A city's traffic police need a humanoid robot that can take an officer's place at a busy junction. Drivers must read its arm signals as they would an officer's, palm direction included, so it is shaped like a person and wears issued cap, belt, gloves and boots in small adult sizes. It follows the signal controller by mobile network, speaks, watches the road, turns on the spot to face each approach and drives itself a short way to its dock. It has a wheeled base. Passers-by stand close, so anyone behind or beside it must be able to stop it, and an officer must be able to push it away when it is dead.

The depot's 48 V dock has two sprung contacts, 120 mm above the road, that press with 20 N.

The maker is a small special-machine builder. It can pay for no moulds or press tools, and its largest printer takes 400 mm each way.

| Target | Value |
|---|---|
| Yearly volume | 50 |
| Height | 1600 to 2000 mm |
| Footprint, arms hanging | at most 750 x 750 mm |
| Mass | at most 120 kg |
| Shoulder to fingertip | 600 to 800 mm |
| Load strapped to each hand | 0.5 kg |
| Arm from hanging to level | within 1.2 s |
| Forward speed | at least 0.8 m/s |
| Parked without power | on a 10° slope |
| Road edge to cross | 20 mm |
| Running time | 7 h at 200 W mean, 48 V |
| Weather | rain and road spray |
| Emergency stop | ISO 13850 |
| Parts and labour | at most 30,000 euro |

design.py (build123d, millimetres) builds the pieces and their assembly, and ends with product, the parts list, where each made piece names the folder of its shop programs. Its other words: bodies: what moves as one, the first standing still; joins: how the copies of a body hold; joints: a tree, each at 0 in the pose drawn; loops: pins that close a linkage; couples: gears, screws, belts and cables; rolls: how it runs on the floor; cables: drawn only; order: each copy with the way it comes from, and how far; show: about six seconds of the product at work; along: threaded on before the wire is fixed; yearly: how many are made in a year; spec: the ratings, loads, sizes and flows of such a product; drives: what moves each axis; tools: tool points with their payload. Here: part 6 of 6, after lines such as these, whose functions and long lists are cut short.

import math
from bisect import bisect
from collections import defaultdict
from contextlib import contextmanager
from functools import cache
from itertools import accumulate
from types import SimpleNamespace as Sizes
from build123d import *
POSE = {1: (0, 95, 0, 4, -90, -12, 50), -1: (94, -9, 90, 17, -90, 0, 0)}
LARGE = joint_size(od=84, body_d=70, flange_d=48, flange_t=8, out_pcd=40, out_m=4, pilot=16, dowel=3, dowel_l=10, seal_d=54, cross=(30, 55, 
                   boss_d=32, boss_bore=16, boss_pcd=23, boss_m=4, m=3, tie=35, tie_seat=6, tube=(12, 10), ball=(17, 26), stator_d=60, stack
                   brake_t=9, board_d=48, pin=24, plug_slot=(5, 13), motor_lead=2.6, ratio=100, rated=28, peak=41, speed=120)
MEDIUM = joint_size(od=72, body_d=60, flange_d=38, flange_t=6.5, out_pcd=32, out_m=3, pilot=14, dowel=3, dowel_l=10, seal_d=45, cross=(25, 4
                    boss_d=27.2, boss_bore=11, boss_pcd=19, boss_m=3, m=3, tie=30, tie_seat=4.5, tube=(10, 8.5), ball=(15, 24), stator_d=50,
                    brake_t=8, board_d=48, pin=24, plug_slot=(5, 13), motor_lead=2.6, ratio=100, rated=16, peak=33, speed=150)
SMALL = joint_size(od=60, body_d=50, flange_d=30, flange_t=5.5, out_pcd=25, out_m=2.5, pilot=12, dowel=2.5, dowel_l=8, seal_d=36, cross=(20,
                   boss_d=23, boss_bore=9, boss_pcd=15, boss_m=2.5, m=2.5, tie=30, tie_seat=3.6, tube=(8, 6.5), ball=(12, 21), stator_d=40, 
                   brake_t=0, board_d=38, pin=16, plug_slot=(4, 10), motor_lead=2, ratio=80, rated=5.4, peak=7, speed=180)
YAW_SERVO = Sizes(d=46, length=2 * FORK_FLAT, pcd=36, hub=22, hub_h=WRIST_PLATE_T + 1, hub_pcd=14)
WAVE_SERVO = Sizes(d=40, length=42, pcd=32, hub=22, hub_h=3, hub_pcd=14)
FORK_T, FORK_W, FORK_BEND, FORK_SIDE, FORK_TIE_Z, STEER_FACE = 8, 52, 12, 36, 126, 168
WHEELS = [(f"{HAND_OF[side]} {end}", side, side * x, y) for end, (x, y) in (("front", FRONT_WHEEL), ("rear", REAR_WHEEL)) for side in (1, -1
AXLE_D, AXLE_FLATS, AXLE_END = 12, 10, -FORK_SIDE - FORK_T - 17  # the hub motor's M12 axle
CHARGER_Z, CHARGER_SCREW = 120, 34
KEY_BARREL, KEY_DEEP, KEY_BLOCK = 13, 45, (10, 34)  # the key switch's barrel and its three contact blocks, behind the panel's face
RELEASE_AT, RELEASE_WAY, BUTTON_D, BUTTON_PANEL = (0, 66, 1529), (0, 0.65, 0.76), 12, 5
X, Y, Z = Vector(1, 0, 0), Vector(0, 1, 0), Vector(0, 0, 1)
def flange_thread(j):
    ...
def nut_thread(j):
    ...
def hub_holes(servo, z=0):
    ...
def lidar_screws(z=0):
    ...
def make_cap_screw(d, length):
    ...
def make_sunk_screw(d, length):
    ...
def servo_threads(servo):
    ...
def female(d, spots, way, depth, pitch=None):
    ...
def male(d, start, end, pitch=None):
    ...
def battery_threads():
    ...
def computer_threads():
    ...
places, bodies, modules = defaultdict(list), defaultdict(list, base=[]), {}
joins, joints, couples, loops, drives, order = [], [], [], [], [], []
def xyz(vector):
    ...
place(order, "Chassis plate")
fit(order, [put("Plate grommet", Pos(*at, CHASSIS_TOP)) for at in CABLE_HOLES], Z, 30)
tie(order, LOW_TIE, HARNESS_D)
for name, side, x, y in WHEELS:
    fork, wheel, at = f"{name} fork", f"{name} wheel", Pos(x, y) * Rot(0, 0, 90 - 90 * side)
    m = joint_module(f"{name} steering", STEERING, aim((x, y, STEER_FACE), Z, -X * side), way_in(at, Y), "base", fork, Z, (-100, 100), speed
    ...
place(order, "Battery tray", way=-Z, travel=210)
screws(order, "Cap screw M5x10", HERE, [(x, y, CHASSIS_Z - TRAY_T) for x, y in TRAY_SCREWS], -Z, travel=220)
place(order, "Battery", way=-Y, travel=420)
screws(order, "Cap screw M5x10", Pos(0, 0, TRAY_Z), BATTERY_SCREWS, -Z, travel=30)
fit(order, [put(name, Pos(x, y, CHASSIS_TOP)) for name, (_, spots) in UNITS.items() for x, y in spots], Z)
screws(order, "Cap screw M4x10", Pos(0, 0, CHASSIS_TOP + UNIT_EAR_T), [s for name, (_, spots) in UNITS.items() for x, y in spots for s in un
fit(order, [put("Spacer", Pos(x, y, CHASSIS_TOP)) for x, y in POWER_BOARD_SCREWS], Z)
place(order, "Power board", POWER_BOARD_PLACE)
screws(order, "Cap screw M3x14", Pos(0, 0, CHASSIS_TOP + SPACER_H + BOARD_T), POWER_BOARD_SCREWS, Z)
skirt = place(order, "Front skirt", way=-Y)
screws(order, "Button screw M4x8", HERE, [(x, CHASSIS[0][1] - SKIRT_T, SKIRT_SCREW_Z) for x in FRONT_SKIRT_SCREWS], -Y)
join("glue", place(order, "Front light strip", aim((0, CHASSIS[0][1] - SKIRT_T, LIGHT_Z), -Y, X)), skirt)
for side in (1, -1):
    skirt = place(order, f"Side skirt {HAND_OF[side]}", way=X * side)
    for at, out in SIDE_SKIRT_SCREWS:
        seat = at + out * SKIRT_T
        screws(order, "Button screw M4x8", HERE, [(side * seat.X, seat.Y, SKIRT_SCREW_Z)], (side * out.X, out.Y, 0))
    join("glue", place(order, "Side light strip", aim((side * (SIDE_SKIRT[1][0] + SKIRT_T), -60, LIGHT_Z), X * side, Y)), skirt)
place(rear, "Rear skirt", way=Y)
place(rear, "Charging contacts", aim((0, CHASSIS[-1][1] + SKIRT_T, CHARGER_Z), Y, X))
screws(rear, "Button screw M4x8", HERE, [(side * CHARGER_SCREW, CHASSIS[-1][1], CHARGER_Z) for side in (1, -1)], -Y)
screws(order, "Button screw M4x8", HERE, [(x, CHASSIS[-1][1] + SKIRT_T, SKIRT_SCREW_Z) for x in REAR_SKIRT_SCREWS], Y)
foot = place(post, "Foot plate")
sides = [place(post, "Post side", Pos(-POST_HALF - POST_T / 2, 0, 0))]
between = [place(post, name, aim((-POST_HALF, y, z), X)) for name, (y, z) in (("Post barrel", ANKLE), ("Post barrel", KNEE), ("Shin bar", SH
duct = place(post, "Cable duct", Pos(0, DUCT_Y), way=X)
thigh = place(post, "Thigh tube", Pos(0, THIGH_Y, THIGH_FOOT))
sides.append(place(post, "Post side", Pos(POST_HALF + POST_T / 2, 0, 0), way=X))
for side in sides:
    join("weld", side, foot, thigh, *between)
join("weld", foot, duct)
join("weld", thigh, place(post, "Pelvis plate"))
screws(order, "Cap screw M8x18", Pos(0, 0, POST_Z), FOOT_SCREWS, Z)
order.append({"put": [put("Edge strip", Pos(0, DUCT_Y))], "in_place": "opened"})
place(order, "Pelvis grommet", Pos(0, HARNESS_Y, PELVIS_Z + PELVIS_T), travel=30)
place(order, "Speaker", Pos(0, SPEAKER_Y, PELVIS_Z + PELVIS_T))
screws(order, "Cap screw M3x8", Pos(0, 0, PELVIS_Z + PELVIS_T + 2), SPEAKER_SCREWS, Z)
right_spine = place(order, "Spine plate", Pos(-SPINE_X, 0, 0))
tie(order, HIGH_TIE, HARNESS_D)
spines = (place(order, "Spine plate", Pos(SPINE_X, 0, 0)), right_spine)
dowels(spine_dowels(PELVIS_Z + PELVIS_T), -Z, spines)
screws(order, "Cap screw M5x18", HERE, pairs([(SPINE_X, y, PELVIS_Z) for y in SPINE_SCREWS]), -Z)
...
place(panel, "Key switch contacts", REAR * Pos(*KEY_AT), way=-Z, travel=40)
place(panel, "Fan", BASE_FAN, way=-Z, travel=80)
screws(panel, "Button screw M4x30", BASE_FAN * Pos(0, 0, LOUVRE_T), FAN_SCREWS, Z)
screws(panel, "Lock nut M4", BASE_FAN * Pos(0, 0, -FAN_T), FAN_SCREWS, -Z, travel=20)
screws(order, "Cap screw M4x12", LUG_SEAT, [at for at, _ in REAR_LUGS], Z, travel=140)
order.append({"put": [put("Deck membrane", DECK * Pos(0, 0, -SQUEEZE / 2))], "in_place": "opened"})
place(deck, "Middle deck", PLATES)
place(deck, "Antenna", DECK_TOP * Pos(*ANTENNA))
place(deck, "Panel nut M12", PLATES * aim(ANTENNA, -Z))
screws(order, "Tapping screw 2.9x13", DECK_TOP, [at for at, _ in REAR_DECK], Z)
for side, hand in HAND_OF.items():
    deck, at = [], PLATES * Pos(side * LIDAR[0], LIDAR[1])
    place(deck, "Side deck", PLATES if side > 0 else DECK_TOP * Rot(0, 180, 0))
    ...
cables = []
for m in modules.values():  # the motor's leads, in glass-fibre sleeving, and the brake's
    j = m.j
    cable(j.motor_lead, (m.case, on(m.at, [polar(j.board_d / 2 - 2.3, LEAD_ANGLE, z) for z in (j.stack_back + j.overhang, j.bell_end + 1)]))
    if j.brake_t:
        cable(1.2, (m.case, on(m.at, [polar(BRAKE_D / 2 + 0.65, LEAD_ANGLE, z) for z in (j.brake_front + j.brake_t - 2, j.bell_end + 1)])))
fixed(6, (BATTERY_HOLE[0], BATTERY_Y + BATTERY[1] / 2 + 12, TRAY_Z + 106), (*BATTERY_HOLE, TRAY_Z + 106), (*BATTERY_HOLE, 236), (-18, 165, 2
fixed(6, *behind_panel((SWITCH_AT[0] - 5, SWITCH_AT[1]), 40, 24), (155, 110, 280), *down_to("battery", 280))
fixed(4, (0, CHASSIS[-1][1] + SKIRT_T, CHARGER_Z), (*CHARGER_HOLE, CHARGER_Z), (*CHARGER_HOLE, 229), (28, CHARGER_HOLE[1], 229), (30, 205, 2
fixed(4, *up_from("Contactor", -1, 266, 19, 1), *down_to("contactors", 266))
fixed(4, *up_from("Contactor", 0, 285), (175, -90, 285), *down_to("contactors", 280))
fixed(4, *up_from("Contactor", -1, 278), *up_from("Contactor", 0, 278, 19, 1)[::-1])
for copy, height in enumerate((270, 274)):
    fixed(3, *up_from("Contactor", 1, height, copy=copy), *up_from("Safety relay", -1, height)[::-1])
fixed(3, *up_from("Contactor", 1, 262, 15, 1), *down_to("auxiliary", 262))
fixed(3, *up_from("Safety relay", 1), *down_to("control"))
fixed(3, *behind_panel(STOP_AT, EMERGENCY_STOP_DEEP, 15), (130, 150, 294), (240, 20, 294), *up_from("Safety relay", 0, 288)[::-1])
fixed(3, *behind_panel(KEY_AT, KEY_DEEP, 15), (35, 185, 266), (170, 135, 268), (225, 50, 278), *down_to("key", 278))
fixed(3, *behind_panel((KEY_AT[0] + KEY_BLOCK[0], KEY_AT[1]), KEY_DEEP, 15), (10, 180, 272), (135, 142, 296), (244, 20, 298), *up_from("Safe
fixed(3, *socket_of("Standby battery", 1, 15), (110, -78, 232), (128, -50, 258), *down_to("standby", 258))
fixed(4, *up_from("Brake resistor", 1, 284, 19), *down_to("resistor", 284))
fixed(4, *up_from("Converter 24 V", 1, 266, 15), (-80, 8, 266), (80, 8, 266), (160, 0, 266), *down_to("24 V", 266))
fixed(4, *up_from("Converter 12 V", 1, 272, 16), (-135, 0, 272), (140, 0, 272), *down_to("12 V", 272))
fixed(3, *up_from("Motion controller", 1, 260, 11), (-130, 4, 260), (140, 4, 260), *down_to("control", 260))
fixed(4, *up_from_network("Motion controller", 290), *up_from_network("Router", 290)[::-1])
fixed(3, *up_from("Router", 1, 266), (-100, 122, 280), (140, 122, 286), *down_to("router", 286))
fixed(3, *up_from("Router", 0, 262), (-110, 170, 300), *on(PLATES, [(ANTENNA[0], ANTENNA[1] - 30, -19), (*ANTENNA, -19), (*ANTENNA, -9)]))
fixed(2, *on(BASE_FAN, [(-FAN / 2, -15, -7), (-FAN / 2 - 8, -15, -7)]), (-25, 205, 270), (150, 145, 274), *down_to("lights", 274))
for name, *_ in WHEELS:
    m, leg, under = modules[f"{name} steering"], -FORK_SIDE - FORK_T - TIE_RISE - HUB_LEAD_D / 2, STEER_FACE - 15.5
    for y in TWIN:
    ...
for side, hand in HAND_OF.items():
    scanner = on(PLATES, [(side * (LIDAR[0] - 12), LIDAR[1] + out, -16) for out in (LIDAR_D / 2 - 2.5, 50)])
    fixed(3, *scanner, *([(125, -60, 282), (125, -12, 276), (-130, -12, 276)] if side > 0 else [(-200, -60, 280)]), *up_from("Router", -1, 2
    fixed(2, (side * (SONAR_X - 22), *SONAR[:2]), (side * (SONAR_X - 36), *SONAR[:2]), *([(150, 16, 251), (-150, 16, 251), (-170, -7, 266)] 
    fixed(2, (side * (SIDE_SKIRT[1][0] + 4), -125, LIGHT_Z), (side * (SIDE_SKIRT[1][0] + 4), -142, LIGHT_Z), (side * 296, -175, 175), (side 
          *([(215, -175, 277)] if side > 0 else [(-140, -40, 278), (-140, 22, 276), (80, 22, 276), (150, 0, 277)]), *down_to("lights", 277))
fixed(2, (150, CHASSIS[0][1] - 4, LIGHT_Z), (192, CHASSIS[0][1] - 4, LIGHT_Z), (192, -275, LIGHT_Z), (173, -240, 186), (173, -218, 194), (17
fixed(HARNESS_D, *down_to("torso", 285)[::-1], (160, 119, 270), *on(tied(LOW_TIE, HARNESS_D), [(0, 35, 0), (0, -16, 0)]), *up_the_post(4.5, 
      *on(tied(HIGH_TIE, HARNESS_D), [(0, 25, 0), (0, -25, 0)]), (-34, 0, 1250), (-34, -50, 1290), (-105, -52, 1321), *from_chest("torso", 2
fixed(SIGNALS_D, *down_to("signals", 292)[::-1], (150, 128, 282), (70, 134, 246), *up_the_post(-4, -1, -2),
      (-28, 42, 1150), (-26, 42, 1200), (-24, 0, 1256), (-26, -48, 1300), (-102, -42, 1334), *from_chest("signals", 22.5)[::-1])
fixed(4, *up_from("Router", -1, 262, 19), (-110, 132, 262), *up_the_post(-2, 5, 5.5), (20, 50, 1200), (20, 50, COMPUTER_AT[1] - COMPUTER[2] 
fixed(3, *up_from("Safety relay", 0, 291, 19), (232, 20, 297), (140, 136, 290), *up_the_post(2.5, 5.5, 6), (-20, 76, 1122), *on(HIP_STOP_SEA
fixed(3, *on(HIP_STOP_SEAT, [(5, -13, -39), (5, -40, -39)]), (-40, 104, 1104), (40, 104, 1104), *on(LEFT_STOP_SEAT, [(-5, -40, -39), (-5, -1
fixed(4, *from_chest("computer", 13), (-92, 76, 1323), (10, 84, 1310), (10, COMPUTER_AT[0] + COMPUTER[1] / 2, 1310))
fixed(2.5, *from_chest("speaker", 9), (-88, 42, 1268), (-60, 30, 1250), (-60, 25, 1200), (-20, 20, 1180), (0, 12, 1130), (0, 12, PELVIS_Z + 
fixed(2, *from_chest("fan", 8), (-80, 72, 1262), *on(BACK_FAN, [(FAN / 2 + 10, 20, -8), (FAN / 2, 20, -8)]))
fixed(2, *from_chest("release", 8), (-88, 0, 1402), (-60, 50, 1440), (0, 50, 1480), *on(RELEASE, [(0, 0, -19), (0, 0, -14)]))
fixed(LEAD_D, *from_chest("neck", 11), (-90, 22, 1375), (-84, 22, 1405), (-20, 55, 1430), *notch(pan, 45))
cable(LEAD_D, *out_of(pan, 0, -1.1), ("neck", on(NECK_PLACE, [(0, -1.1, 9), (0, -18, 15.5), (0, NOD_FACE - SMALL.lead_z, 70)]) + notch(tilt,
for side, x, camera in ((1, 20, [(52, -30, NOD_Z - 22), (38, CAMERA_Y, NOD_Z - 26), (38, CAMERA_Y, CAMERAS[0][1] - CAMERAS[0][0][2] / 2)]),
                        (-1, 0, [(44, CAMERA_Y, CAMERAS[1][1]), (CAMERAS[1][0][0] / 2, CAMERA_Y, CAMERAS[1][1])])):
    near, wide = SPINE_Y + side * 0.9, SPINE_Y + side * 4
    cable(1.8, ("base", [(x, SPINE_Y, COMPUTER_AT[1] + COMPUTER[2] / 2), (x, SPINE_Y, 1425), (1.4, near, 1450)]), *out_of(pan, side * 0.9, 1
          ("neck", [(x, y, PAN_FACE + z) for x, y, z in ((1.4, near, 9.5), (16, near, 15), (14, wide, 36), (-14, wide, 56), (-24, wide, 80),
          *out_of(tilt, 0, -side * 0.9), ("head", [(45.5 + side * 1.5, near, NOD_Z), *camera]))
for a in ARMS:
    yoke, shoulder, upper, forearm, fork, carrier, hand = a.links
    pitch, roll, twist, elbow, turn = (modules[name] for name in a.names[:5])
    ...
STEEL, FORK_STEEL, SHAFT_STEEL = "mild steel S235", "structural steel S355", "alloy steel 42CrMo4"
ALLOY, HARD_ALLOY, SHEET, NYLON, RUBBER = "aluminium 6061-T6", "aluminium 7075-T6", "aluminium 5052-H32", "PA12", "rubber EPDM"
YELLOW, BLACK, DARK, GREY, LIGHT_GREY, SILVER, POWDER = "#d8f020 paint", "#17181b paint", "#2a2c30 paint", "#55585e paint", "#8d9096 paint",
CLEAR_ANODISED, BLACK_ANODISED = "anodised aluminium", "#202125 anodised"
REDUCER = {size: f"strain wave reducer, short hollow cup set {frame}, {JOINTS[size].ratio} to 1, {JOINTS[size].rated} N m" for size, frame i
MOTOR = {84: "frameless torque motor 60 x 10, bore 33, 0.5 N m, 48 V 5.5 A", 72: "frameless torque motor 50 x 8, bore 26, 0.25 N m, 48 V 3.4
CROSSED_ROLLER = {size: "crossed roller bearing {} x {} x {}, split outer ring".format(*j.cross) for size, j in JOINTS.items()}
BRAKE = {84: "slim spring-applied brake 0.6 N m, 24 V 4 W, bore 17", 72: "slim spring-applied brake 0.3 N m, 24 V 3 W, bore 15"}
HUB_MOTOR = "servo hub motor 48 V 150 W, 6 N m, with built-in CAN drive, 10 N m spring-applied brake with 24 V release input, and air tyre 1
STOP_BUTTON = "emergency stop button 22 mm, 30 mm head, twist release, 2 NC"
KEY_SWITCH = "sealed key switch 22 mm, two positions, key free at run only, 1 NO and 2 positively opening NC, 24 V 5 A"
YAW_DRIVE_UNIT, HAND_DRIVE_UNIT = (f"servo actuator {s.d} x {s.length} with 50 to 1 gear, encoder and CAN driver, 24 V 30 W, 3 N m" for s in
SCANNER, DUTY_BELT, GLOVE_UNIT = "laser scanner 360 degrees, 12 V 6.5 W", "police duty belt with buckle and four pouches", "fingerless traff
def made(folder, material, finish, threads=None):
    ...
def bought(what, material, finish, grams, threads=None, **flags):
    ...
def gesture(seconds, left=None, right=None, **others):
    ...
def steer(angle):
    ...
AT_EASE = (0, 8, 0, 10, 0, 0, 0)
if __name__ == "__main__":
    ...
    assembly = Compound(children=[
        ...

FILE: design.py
        *[at * make_cap_screw(2.5, 8) for at in places["Cap screw M2.5x8"]],  # Cap screw M2.5x8
        *[at * make_cap_screw(2.5, 10) for at in places["Cap screw M2.5x10"]],  # Cap screw M2.5x10
        *[at * make_cap_screw(2.5, 12) for at in places["Cap screw M2.5x12"]],  # Cap screw M2.5x12
        *[at * make_cap_screw(2.5, 14) for at in places["Cap screw M2.5x14"]],  # Cap screw M2.5x14
        *[at * make_cap_screw(2.5, 18) for at in places["Cap screw M2.5x18"]],  # Cap screw M2.5x18
        *[at * make_cap_screw(2.5, 25) for at in places["Cap screw M2.5x25"]],  # Cap screw M2.5x25
        *[at * make_cap_screw(2.5, 28) for at in places["Cap screw M2.5x28"]],  # Cap screw M2.5x28
        *[at * make_cap_screw(2.5, 30) for at in places["Cap screw M2.5x30"]],  # Cap screw M2.5x30
        *[at * make_cap_screw(2.5, 35) for at in places["Cap screw M2.5x35"]],  # Cap screw M2.5x35
        *[at * make_cap_screw(3, 8) for at in places["Cap screw M3x8"]],  # Cap screw M3x8
        *[at * make_cap_screw(3, 10) for at in places["Cap screw M3x10"]],  # Cap screw M3x10
        *[at * make_cap_screw(3, 14) for at in places["Cap screw M3x14"]],  # Cap screw M3x14
        *[at * make_cap_screw(3, 16) for at in places["Cap screw M3x16"]],  # Cap screw M3x16
        *[at * make_cap_screw(3, 30) for at in places["Cap screw M3x30"]],  # Cap screw M3x30
        *[at * make_cap_screw(3, 35) for at in places["Cap screw M3x35"]],  # Cap screw M3x35
        *[at * make_cap_screw(4, 6) for at in places["Cap screw M4x6"]],  # Cap screw M4x6
        *[at * make_cap_screw(4, 8) for at in places["Cap screw M4x8"]],  # Cap screw M4x8
        *[at * make_cap_screw(4, 10) for at in places["Cap screw M4x10"]],  # Cap screw M4x10
        *[at * make_cap_screw(4, 12) for at in places["Cap screw M4x12"]],  # Cap screw M4x12

        *[at * make_cap_screw(4, 14) for at in places["Cap screw M4x14"]],  # Cap screw M4x14
        *[at * make_cap_screw(4, 16) for at in places["Cap screw M4x16"]],  # Cap screw M4x16
        *[at * make_cap_screw(5, 10) for at in places["Cap screw M5x10"]],  # Cap screw M5x10
        *[at * make_cap_screw(5, 16) for at in places["Cap screw M5x16"]],  # Cap screw M5x16
        *[at * make_cap_screw(5, 18) for at in places["Cap screw M5x18"]],  # Cap screw M5x18
        *[at * make_cap_screw(5, 20) for at in places["Cap screw M5x20"]],  # Cap screw M5x20
        *[at * make_cap_screw(6, 35) for at in places["Cap screw M6x35"]],  # Cap screw M6x35
        *[at * make_cap_screw(8, 18) for at in places["Cap screw M8x18"]],  # Cap screw M8x18
        *[at * make_sunk_screw(3, 6) for at in places["Sunk screw M3x6"]],  # Sunk screw M3x6
        *[at * make_sunk_screw(3, 8) for at in places["Sunk screw M3x8"]],  # Sunk screw M3x8
        *[at * make_sunk_screw(3, 10) for at in places["Sunk screw M3x10"]],  # Sunk screw M3x10
        *[at * make_sunk_screw(4, 16) for at in places["Sunk screw M4x16"]],  # Sunk screw M4x16
    ])

product = {
    "name": "Traffic police humanoid robot on a wheeled base",
    "yearly": 50,
    "pieces": {
        "Chassis plate": made("chassis_plate", STEEL, POWDER),
        "Foot plate": made("foot_plate", STEEL, POWDER),
        "Post side": made("post_side", STEEL, POWDER),
        "Cable duct": made("cable_duct", STEEL, POWDER),
        "Thigh tube": made("thigh_tube", STEEL, POWDER),
        "Pelvis plate": made("pelvis_plate", STEEL, POWDER),
        "Wheel fork": made("wheel_fork", FORK_STEEL, POWDER),
        "Battery tray": made("battery_tray", STEEL, POWDER),
        "Post barrel": made("post_barrel", STEEL, POWDER),
        "Shin bar": made("shin_bar", STEEL, POWDER),
        "Front skirt": made("front_skirt", SHEET, POWDER),
        "Rear skirt": made("rear_skirt", SHEET, POWDER),
        "Middle deck": made("middle_deck", SHEET, POWDER),
        "Side deck": made("side_deck", SHEET, POWDER),
        "Spine plate": made("spine_plate", ALLOY, CLEAR_ANODISED),
        "Shoulder beam": made("shoulder_beam", ALLOY, CLEAR_ANODISED),
        "Shoulder ring": made("shoulder_ring", ALLOY, CLEAR_ANODISED),
        "Neck plate": made("neck_plate", ALLOY, CLEAR_ANODISED),
        "Neck bracket": made("neck_bracket", ALLOY, CLEAR_ANODISED),
        "Shoulder yoke": made("shoulder_yoke", HARD_ALLOY, CLEAR_ANODISED),
        "Shoulder link": made("shoulder_link", HARD_ALLOY, CLEAR_ANODISED),
        "Upper arm link": made("upper_arm_link", HARD_ALLOY, CLEAR_ANODISED),
        "Forearm link": made("forearm_link", HARD_ALLOY, CLEAR_ANODISED),
        "Wrist fork": made("wrist_fork", ALLOY, CLEAR_ANODISED),
        "Wrist cap": made("wrist_cap", ALLOY, CLEAR_ANODISED),
        "Wrist crank": made("wrist_crank", ALLOY, CLEAR_ANODISED),
        "Wrist link": made("wrist_link", ALLOY, CLEAR_ANODISED),
        "Boot stand": made("boot_stand", ALLOY, BLACK_ANODISED),
        "Wrist plate": made("wrist_plate", ALLOY, BLACK_ANODISED),
        "Wrist carrier": made("wrist_carrier", ALLOY, BLACK_ANODISED),
        "Head frame": made("head_frame", SHEET, BLACK_ANODISED),
        "Hand bracket": made("hand_bracket", SHEET, BLACK_ANODISED),
        "Side skirt left": made("side_skirt_left", SHEET, POWDER),
        "Corner cover left": made("corner_cover_left", NYLON, YELLOW),
        "Flank cover left": made("flank_cover_left", NYLON, LIGHT_GREY),
        "Side window left": made("side_window_left", NYLON, BLACK),
        "Leg left": made("leg_left", NYLON, BLACK),
        "Number plate left": made("number_plate_left", NYLON, BLACK),
        "Ear inset left": made("ear_inset_left", NYLON, BLACK),
        "Shoulder front left": made("shoulder_front_left", NYLON, YELLOW),
        "Shoulder back left": made("shoulder_back_left", NYLON, YELLOW),
        "Forearm outer left": made("forearm_outer_left", NYLON, YELLOW),
        "Forearm inner left": made("forearm_inner_left", NYLON, YELLOW),
        "Hand left": made("hand_left", NYLON, GREY),
        "Side skirt right": made("side_skirt_right", SHEET, POWDER),
        "Corner cover right": made("corner_cover_right", NYLON, YELLOW),
        "Flank cover right": made("flank_cover_right", NYLON, LIGHT_GREY),
        "Side window right": made("side_window_right", NYLON, BLACK),
        "Leg right": made("leg_right", NYLON, BLACK),
        "Number plate right": made("number_plate_right", NYLON, BLACK),
        "Ear inset right": made("ear_inset_right", NYLON, BLACK),
        "Shoulder front right": made("shoulder_front_right", NYLON, YELLOW),
        "Shoulder back right": made("shoulder_back_right", NYLON, YELLOW),
        "Forearm outer right": made("forearm_outer_right", NYLON, YELLOW),
        "Forearm inner right": made("forearm_inner_right", NYLON, YELLOW),
        "Hand right": made("hand_right", NYLON, GREY),
        "Well": made("well", NYLON, DARK),
        "Rear cover": made("rear_cover", NYLON, LIGHT_GREY),
        "Scanner collar": made("scanner_collar", NYLON, BLACK),
        "Hip front": made("hip_front", NYLON, BLACK),
        "Hip back": made("hip_back", NYLON, BLACK),
        "Chest": made("chest", NYLON, YELLOW),
        "Yoke cover": made("yoke_cover", NYLON, BLACK),
        "Torso back": made("torso_back", NYLON, BLACK),
        "Back panel": made("back_panel", NYLON, YELLOW),
        "Neck sleeve": made("neck_sleeve", NYLON, BLACK),
        "Face frame": made("face_frame", NYLON, SILVER),
        "Skull": made("skull", NYLON, SILVER),
        "Nape cover": made("nape_cover", NYLON, BLACK),
        "Barrel half": made("barrel_half", NYLON, BLACK),
        "Arm back": made("arm_back", NYLON, YELLOW),
        "Arm front": made("arm_front", NYLON, YELLOW),
        "Inner elbow cover": made("inner_elbow_cover", NYLON, BLACK),
        "Elbow sleeve": made("elbow_sleeve", NYLON, BLACK),
        "Visor": made("visor", "resin", "#0c0d12 plastic"),
        "Twin lead seal": made("twin_lead_seal", RUBBER, "black rubber"),
        "Single lead seal": made("single_lead_seal", RUBBER, "black rubber"),
        "Bore seal": made("bore_seal", RUBBER, "black rubber"),
        "Twin bore seal 84": made("twin_bore_seal_84", RUBBER, "black rubber"),
        "Twin bore seal 72": made("twin_bore_seal_72", RUBBER, "black rubber"),
        "Single bore seal 72": made("single_bore_seal_72", RUBBER, "black rubber"),
        "Single bore seal 60": made("single_bore_seal_60", RUBBER, "black rubber"),
        "Neck seal": made("neck_seal", RUBBER, "black rubber"),
        "Deck membrane": made("deck_membrane", RUBBER, "black rubber"),
        "Power board": made("power_board", "FR4", "green plastic"),
        "Chest board": made("chest_board", "FR4", "green plastic"),
        "Drive board 48": made("drive_board_48", "FR4", "green plastic"),
        "Drive board 38": made("drive_board_38", "FR4", "green plastic"),
        "Output flange 84": made("output_flange_84", HARD_ALLOY, CLEAR_ANODISED, flange_thread(LARGE)),
        "Ring nut 84": made("ring_nut_84", SHAFT_STEEL, "steel", nut_thread(LARGE)),
        "Seal cap 84": made("seal_cap_84", ALLOY, BLACK_ANODISED),
        "Gear housing 84": made("gear_housing_84", ALLOY, BLACK_ANODISED),
        "Cable tube 84": made("cable_tube_84", HARD_ALLOY, CLEAR_ANODISED),
        "Motor housing 84": made("motor_housing_84", ALLOY, BLACK_ANODISED),
        "Rotor shaft 84": made("rotor_shaft_84", SHAFT_STEEL, "steel"),
        "End bell 84": made("end_bell_84", ALLOY, BLACK_ANODISED),
        "Joint cover 84": made("joint_cover_84", ALLOY, BLACK_ANODISED),
        "Circular spline 84": bought(REDUCER[84], "cast iron", "steel", 130),
        "Flexspline 84": bought(REDUCER[84], "alloy steel", "steel", 26),
        "Wave generator 84": bought(REDUCER[84], "bearing steel", "steel", 84),
        "Stator 84": bought(MOTOR[84], "laminated silicon steel", "copper", 138),
        "Rotor 84": bought(MOTOR[84], "steel ring with neodymium magnets", "nickel", 54),
        "Crossed roller outer ring 84": bought(CROSSED_ROLLER[84], "bearing steel", "ground steel", 70),
        "Ball bearing outer ring 84": {"bought": "BEARING 6803"},
        "Crossed roller inner ring 84": bought(CROSSED_ROLLER[84], "bearing steel", "ground steel", 50),
        "Ball bearing inner ring 84": {"bought": "BEARING 6803"},
        "Brake body 84": bought(BRAKE[84], "mild steel S235", "zinc steel", 52),
        "Brake disc 84": bought(BRAKE[84], "steel hub, disc with linings", "black linings", 7),
        "Motor encoder ring 84": bought("reflective code disc 27 on a hub, 600 lines, bore 17", "stainless steel 304", "stainless steel", 2.7),
        "Output encoder ring 84": bought("two-pole encoder magnet ring 17 with a lip, bore 12, N48SH, magnetised across", "neodymium", "nickel", 1.4),
        "Lip seal 84": bought("shaft seal 48 x 54 x 3, NBR", "rubber NBR", "black rubber", 2),
        "Inner seal 84": bought("rotary X-ring for a shaft of 12, cord 1.78, FKM", "rubber FKM", "black rubber", 0.2),
        "Dust felt 84": bought("felt washer 16.5 x 22 x 1", "felt", "grey felt", 0.05),
        "Cable liner 84": bought("thin-wall nylon tube 10 x 9.5, cut to 70", "PA12", "white plastic", 0.5),
        "Wave washer 84": bought("wave washer for a bearing of 26, 2 high when free", "spring steel", "blackened steel", 0.4),
        "Output flange 72": made("output_flange_72", HARD_ALLOY, CLEAR_ANODISED, flange_thread(MEDIUM)),
        "Ring nut 72": made("ring_nut_72", SHAFT_STEEL, "steel", nut_thread(MEDIUM)),
        "Seal cap 72": made("seal_cap_72", ALLOY, BLACK_ANODISED),
        "Gear housing 72": made("gear_housing_72", ALLOY, BLACK_ANODISED),
        "Cable tube 72": made("cable_tube_72", HARD_ALLOY, CLEAR_ANODISED),
        "Motor housing 72": made("motor_housing_72", ALLOY, BLACK_ANODISED),
        "Rotor shaft 72": made("rotor_shaft_72", SHAFT_STEEL, "steel"),
        "End bell 72": made("end_bell_72", ALLOY, BLACK_ANODISED),
        "Joint cover 72": made("joint_cover_72", ALLOY, BLACK_ANODISED),
        "Circular spline 72": bought(REDUCER[72], "cast iron", "steel", 75),
        "Flexspline 72": bought(REDUCER[72], "alloy steel", "steel", 17),
        "Wave generator 72": bought(REDUCER[72], "bearing steel", "steel", 45),
        "Stator 72": bought(MOTOR[72], "laminated silicon steel", "copper", 83),
        "Rotor 72": bought(MOTOR[72], "steel ring with neodymium magnets", "nickel", 32),
        "Crossed roller outer ring 72": bought(CROSSED_ROLLER[72], "bearing steel", "ground steel", 29),
        "Ball bearing outer ring 72": {"bought": "BEARING 6802"},
        "Crossed roller inner ring 72": bought(CROSSED_ROLLER[72], "bearing steel", "ground steel", 21),
        "Ball bearing inner ring 72": {"bought": "BEARING 6802"},
        "Brake body 72": bought(BRAKE[72], "mild steel S235", "zinc steel", 46),
        "Brake disc 72": bought(BRAKE[72], "steel hub, disc with linings", "black linings", 6),
        "Motor encoder ring 72": bought("reflective code disc 27 on a hub, 600 lines, bore 15", "stainless steel 304", "stainless steel", 3),
        "Output encoder ring 72": bought("two-pole encoder magnet ring 17 with a lip, bore 10, N48SH, magnetised across", "neodymium", "nickel", 1.7),
        "Lip seal 72": bought("shaft seal 38 x 45 x 3, NBR", "rubber NBR", "black rubber", 2),
        "Inner seal 72": bought("rotary X-ring for a shaft of 10, cord 1.78, FKM", "rubber FKM", "black rubber", 0.17),
        "Dust felt 72": bought("felt washer 14.5 x 20 x 1", "felt", "grey felt", 0.05),
        "Cable liner 72": bought("thin-wall nylon tube 8.5 x 8, cut to 61", "PA12", "white plastic", 0.4),
        "Wave washer 72": bought("wave washer for a bearing of 24, 2 high when free", "spring steel", "blackened steel", 0.4),
        "Output flange 60": made("output_flange_60", HARD_ALLOY, CLEAR_ANODISED, flange_thread(SMALL)),
        "Ring nut 60": made("ring_nut_60", SHAFT_STEEL, "steel", nut_thread(SMALL)),
        "Seal cap 60": made("seal_cap_60", ALLOY, BLACK_ANODISED),
        "Gear housing 60": made("gear_housing_60", ALLOY, BLACK_ANODISED),
        "Cable tube 60": made("cable_tube_60", HARD_ALLOY, CLEAR_ANODISED),
        "Motor housing 60": made("motor_housing_60", ALLOY, BLACK_ANODISED),
        "Rotor shaft 60": made("rotor_shaft_60", SHAFT_STEEL, "steel"),
        "End bell 60": made("end_bell_60", ALLOY, BLACK_ANODISED),
        "Joint cover 60": made("joint_cover_60", ALLOY, BLACK_ANODISED),
        "Closed joint cover 60": made("closed_joint_cover_60", ALLOY, BLACK_ANODISED),
        "Circular spline 60": bought(REDUCER[60], "cast iron", "steel", 42),
        "Flexspline 60": bought(REDUCER[60], "alloy steel", "steel", 12),
        "Wave generator 60": bought(REDUCER[60], "bearing steel", "steel", 30),
        "Stator 60": bought(MOTOR[60], "laminated silicon steel", "copper", 60),
        "Rotor 60": bought(MOTOR[60], "steel ring with neodymium magnets", "nickel", 22),
        "Crossed roller outer ring 60": bought(CROSSED_ROLLER[60], "bearing steel", "ground steel", 23),
        "Ball bearing outer ring 60": {"bought": "BEARING 6801"},
        "Crossed roller inner ring 60": bought(CROSSED_ROLLER[60], "bearing steel", "ground steel", 17),
        "Ball bearing inner ring 60": {"bought": "BEARING 6801"},
        "Motor encoder ring 60": bought("reflective code disc 27 on a hub, 600 lines, bore 12", "stainless steel 304", "stainless steel", 3),
        "Output encoder ring 60": bought("two-pole encoder magnet ring 17 with a lip, bore 8, N48SH, magnetised across", "neodymium", "nickel", 2),
        "Lip seal 60": bought("shaft seal 30 x 36 x 3, NBR", "rubber NBR", "black rubber", 2),
        "Inner seal 60": bought("rotary X-ring for a shaft of 8, cord 1.78, FKM", "rubber FKM", "black rubber", 0.14),
        "Cable liner 60": bought("thin-wall nylon tube 6.5 x 6, cut to 51", "PA12", "white plastic", 0.25),
        "Neck liner 60": bought("thin-wall nylon tube 6.5 x 6, cut to 57", "PA12", "white plastic", 0.3),
        "Wave washer 60": bought("wave washer for a bearing of 21, 2 high when free", "spring steel", "blackened steel", 0.4),
        "Hub motor axle": bought(HUB_MOTOR, "steel", "steel", 1590, male(AXLE_D, AXLE_END, -FORK_SIDE - 2)),
        "Hub motor rotor": bought(HUB_MOTOR, "aluminium", DARK, 950),
        "Hub motor tyre": bought(HUB_MOTOR, "rubber", "black rubber", 200),
        "Yaw drive case": bought(YAW_DRIVE_UNIT, "aluminium", BLACK_ANODISED, 190, servo_threads(YAW_SERVO)),
        "Yaw drive output": bought(YAW_DRIVE_UNIT, "steel", "steel", 25, female(3, hub_holes(YAW_SERVO, YAW_SERVO.hub_h), -Z, 6)),
        "Hand drive case": bought(HAND_DRIVE_UNIT, "aluminium", BLACK_ANODISED, 135, servo_threads(WAVE_SERVO)),
        "Hand drive output": bought(HAND_DRIVE_UNIT, "steel", "steel", 20, female(3, hub_holes(WAVE_SERVO, WAVE_SERVO.hub_h), -Z, 6)),
        "Wrist bush": bought("flanged plain bush 6 x 8 x 4, flange 12, plastic", "filled pa6 with solid lubricant", "dark grey plastic", 0.22),
        "Link bush": bought("plain bush 4 x 5.5 x 3, plastic", "filled pa6 with solid lubricant", "dark grey plastic", 0.05),
        "Grommet": bought("rubber grommet for a 10 mm hole, 10 x 7, 1.5 mm panel", "rubber", "black rubber", 0.68, flexible=True),
        "Plate grommet": bought("rubber grommet for a 25 mm hole, 25 x 19, 8 mm panel", "rubber", "black rubber", 4, flexible=True),
        "Pelvis grommet": bought("rubber grommet for a 40 mm hole, 40 x 32, 8 mm panel", "rubber", "black rubber", 7.5, flexible=True),
        "Cable tie 8": bought("nylon cable tie with M4 screw eye, 3.6 x 150, drawn round an 8 mm harness", "pa66", "black plastic", 0.8),
        "Cable tie 4": bought("nylon cable tie with M4 screw eye, 3.6 x 150, drawn round a 4 mm lead", "pa66", "black plastic", 0.6),
        "Edge strip": bought("rubber edge strip for 1.5 mm sheet, cut to 140", "rubber", "black rubber", 0.9, flexible=True),
        "Seam tape left": bought("self-adhesive closed-cell EPDM foam tape 6 x 3, cut to 150 for the left shoulder", "foam", "black foam", 0.4),
        "Seam tape right": bought("self-adhesive closed-cell EPDM foam tape 6 x 3, cut to 150 for the right shoulder", "foam", "black foam", 0.4),
        "Socket tape": bought("self-adhesive closed-cell EPDM foam tape 14 x 3, cut to 274", "foam", "black foam", 1.7),
        "Shoulder screw": bought("shoulder screw 4 x 3.4, M3 with locking patch", "stainless steel 304", "stainless steel", 1.2, male(3, -4, 0)),
        "Battery": bought("battery pack 48 V 40 Ah, lithium iron phosphate, with protection board, thermistor and 40 A fuse", "steel", DARK, 19000, battery_threads()),
        "Contactor": bought("DC contactor 48 V 50 A with a closed auxiliary contact, coil 12 V", "aluminium", DARK, 220),
        "Converter 24 V": bought("DC converter 48 V to 24 V 10 A", "aluminium", DARK, 420),
        "Converter 12 V": bought("DC converter 48 V to 12 V 10 A", "aluminium", DARK, 260),
        "Standby battery": bought("standby battery 24 V 2.5 Ah, lithium iron phosphate, with protection board and 12 V charger", "aluminium", DARK, 600),
        "Safety relay": bought("two-channel safety relay 12 V with one delayed output and radio stop receiver", "aluminium", YELLOW, 210),
        "Brake resistor": bought("braking resistor 10 ohm 100 W in aluminium case", "aluminium", "aluminium", 90),
        "Motion controller": bought("motion controller 12 V 8 W with four CAN ports, an Ethernet port and gyroscope", "aluminium", DARK, 380),
        "Router": bought("mobile network router 12 V 5 W with five-port Ethernet switch", "aluminium", DARK, 160),
        "Computer": bought("vision computer 12 V 40 W with two GMSL camera ports, an Ethernet port, heat sink and fan", "aluminium", BLACK_ANODISED, 870, computer_threads()),
        "Speaker": bought("weatherproof speaker 66 mm 10 W with amplifier, 12 V", "steel", BLACK, 210),
        "Depth camera": bought("direct time-of-flight depth camera, 940 nm, 20 m outdoors, 12 V 3 W, GMSL on one coaxial lead", "aluminium", BLACK, 85),
        "Lens hood": bought("self-adhesive foam ring 19 x 13, 14 high when free", "foam", "black foam", 0.2),
        "Colour camera": bought("HD colour camera 12 V 1 W, GMSL on one coaxial lead", "aluminium", BLACK, 30),
        "Laser scanner": bought(SCANNER, "aluminium", DARK, 215, female(3, lidar_screws(), -Z, 7)),
        "Scanner dome": bought(SCANNER, "PC", "#0f8f7c plastic", 50),
        "Ultrasonic sensor": bought("ultrasonic sensor 12 V 0.2 W", "ABS", "black plastic", 12),
        "Antenna": bought("mobile network antenna, M12 stud", "ABS", "black plastic", 35, male(12, -12, -0.5, 1)),
        "Stop button": bought(STOP_BUTTON, "PA6", "black plastic", 14, male(22, -13, -0.5, 1.5)),
        "Stop button head": bought(STOP_BUTTON, "PA6", "red plastic", 9),
        "Stop button ring": bought(STOP_BUTTON, "PA6", "grey plastic", 4, female(22, [(0, 0, -8)], Z, 6, 1.5)),
        "Stop button contacts": bought(STOP_BUTTON, "PA6", "grey plastic", 28),
        "Main switch": bought("battery isolator switch 22 mm, 48 V 50 A", "PA6", "black plastic", 60, male(22, -13, -0.5, 1.5)),
        "Key switch": bought(KEY_SWITCH, "PA6", "black plastic", 30, male(22, -KEY_BARREL, -0.5, 1.5)),
        "Key switch contacts": bought(KEY_SWITCH, "PA6", "grey plastic", 36),
        "Release button": bought("sealed push button 12 mm, momentary, 24 V 2 A", "stainless steel 304", "stainless steel", 7, male(BUTTON_D, -10, -0.5, 1)),
        "Panel nut M22": bought("thin panel nut M22x1.5, hexagon 27, 3 thick, brass", "brass", "nickel", 7, female(22, [(0, 0, 0)], Z, 3, 1.5)),
        "Panel nut M12": bought("thin panel nut M12x1, hexagon 14, 2 thick, brass", "brass", "nickel", 1, female(12, [(0, 0, 0)], Z, 2, 1)),
        "Fan": bought("axial fan 60 x 60 x 15, 12 V 1.5 W, 28 m3/h", "PBT-GF30", "black plastic", 35),
        "Charging contacts": bought("charging contact block, two poles 60 V 20 A", "PA6", "black plastic", 120, female(4, [(side * CHARGER_SCREW, 0) for side in (1, -1)], Z, 8)),
        "Front light strip": bought("LED light strip 300 long, 12 V 3 W", "PC", "#ff5a30 plastic", 15),
        "Side light strip": bought("LED light strip 130 long, 12 V 1.3 W", "PC", "#ff5a30 plastic", 7),
        "Spacer": bought("aluminium round spacer M3 x 6, plain, outside 6", "aluminium", "aluminium", 0.3),

        "Cap": bought("police cap with a peak", "fabric", "#151c2b fabric", 110),
        "Boot": bought("police boot", "leather", "#141518 polish", 750),
        "Belt": bought(DUTY_BELT, "fabric", "black fabric", 240),
        "Torch holster": bought(DUTY_BELT, "fabric", "black fabric", 160),
        "Radio pouch": bought(DUTY_BELT, "fabric", "black fabric", 260),
        "Small pouch": bought(DUTY_BELT, "fabric", "black fabric", 60),
        "Belt bag": bought(DUTY_BELT, "fabric", "black fabric", 180),
        "Glove left": bought(GLOVE_UNIT, "fabric", "#8fe622 fabric", 24),
        "Knuckle guard left": bought(GLOVE_UNIT, "fabric", "black fabric", 3),
        "Glove right": bought(GLOVE_UNIT, "fabric", "#8fe622 fabric", 24),
        "Knuckle guard right": bought(GLOVE_UNIT, "fabric", "black fabric", 3),
        "Glove cuff": bought(GLOVE_UNIT, "fabric", "black fabric", 4),
        "Body camera": bought("police body camera with its own cell", "ABS", "black plastic", 130),
        "Shoulder light": bought("police shoulder light with its own cell", "PC", "#8c1420 plastic", 40),
        "Lock nut M4": {"bought": "ISO10511 M4"},
        "Washer M6": {"bought": "ISO7089 M6"},
        "Cap O-ring": {"bought": "ORING 22x1.2"},
        "Axle nut": {"bought": "ISO7040 M12"},
        "Stud M8x20": {"bought": "ISO4026 M8x20"},
        "Dowel 3": {"bought": "ISO2338 3x10"},
        "Dowel 2.5": {"bought": "ISO2338 2.5x8"},
        "Dowel 2.5x16": {"bought": "ISO2338 2.5x16"},
        "Dowel 2.5x22": {"bought": "ISO2338 2.5x22"},
        "Dowel 3x24": {"bought": "ISO2338 3x24"},
        "Dowel 3x30": {"bought": "ISO2338 3x30"},
        "Dowel 4x16": {"bought": "ISO2338 4x16"},
        "Tapping screw 2.9x13": {"bought": "TAPPING 2.9x13"},
        "Tapping screw 2.9x9.5": {"bought": "TAPPING 2.9x9.5"},
        "Tapping screw 2.9x22": {"bought": "TAPPING 2.9x22"},
        "Button screw M4x8": {"bought": "ISO7380 M4x8"},
        "Button screw M4x30": {"bought": "ISO7380 M4x30"},
        "Cap screw M2x6": {"bought": "ISO4762 M2x6"},
        "Cap screw M2x8": {"bought": "ISO4762 M2x8"},
        "Cap screw M2.5x8": {"bought": "ISO4762 M2.5x8"},
        "Cap screw M2.5x10": {"bought": "ISO4762 M2.5x10"},
        "Cap screw M2.5x12": {"bought": "ISO4762 M2.5x12"},
        "Cap screw M2.5x14": {"bought": "ISO4762 M2.5x14"},
        "Cap screw M2.5x18": {"bought": "ISO4762 M2.5x18"},
        "Cap screw M2.5x25": {"bought": "ISO4762 M2.5x25"},
        "Cap screw M2.5x28": {"bought": "ISO4762 M2.5x28"},
        "Cap screw M2.5x30": {"bought": "ISO4762 M2.5x30"},
        "Cap screw M2.5x35": {"bought": "ISO4762 M2.5x35"},
        "Cap screw M3x8": {"bought": "ISO4762 M3x8"},
        "Cap screw M3x10": {"bought": "ISO4762 M3x10"},
        "Cap screw M3x14": {"bought": "ISO4762 M3x14"},
        "Cap screw M3x16": {"bought": "ISO4762 M3x16"},
        "Cap screw M3x30": {"bought": "ISO4762 M3x30"},
        "Cap screw M3x35": {"bought": "ISO4762 M3x35"},
        "Cap screw M4x6": {"bought": "ISO4762 M4x6"},
        "Cap screw M4x8": {"bought": "ISO4762 M4x8"},
        "Cap screw M4x10": {"bought": "ISO4762 M4x10"},
        "Cap screw M4x12": {"bought": "ISO4762 M4x12"},
        "Cap screw M4x14": {"bought": "ISO4762 M4x14"},
        "Cap screw M4x16": {"bought": "ISO4762 M4x16"},
        "Cap screw M5x10": {"bought": "ISO4762 M5x10"},
        "Cap screw M5x16": {"bought": "ISO4762 M5x16"},
        "Cap screw M5x18": {"bought": "ISO4762 M5x18"},
        "Cap screw M5x20": {"bought": "ISO4762 M5x20"},
        "Cap screw M6x35": {"bought": "ISO4762 M6x35"},
        "Cap screw M8x18": {"bought": "ISO4762 M8x18"},
        "Sunk screw M3x6": {"bought": "ISO10642 M3x6"},
        "Sunk screw M3x8": {"bought": "ISO10642 M3x8"},
        "Sunk screw M3x10": {"bought": "ISO10642 M3x10"},
        "Sunk screw M4x16": {"bought": "ISO10642 M4x16"},
    },
    "bodies": dict(bodies),
    "joins": joins,
    "joints": joints,
    "loops": loops,
    "couples": couples,
    "drives": drives,
    "tools": [{"on": a.form, "at": xyz(a.point(6, (0, 0, -100))), "payload_kg": 0.5} for a in ARMS],
    "rolls": {"along": [0, -1, 0], "wheels": [[f"{name} wheel", modules[f"{name} steering"].tyre] for name, *_ in WHEELS]},
    "cables": cables,
    "order": order,
    "show": [gesture(1.4, (0, 90, 0, 0, -90, 0, 0), (0, 90, 0, 0, -90, 0, 0), neck_pan=-50),  # go straight
             gesture(1.2, (0, 90, 0, 0, -90, 0, 0), (90, 0, 90, 80, -90, 15, 20), neck_pan=50),
             gesture(1.5, (135, 10, 0, 15, -90, 0, 45), AT_EASE, neck_pan=0, neck_tilt=-10),  # stop
             gesture(1.3, (40, 15, 45, 50, 0, 20, -20), (90, 5, 0, 0, -90, -15, 75), neck_pan=30, neck_tilt=12),  # turn left
             gesture(1.2, AT_EASE, AT_EASE, neck_pan=0, neck_tilt=0, roll=300),
             gesture(0.8, **steer(60)),
             gesture(1.4, POSE[1], POSE[-1], roll=0, **steer(0))],
    "spec": {"size": [None, None, 1800], "grams": 110000, "volts": 48, "watts": 200, "run_hours": 7},
}
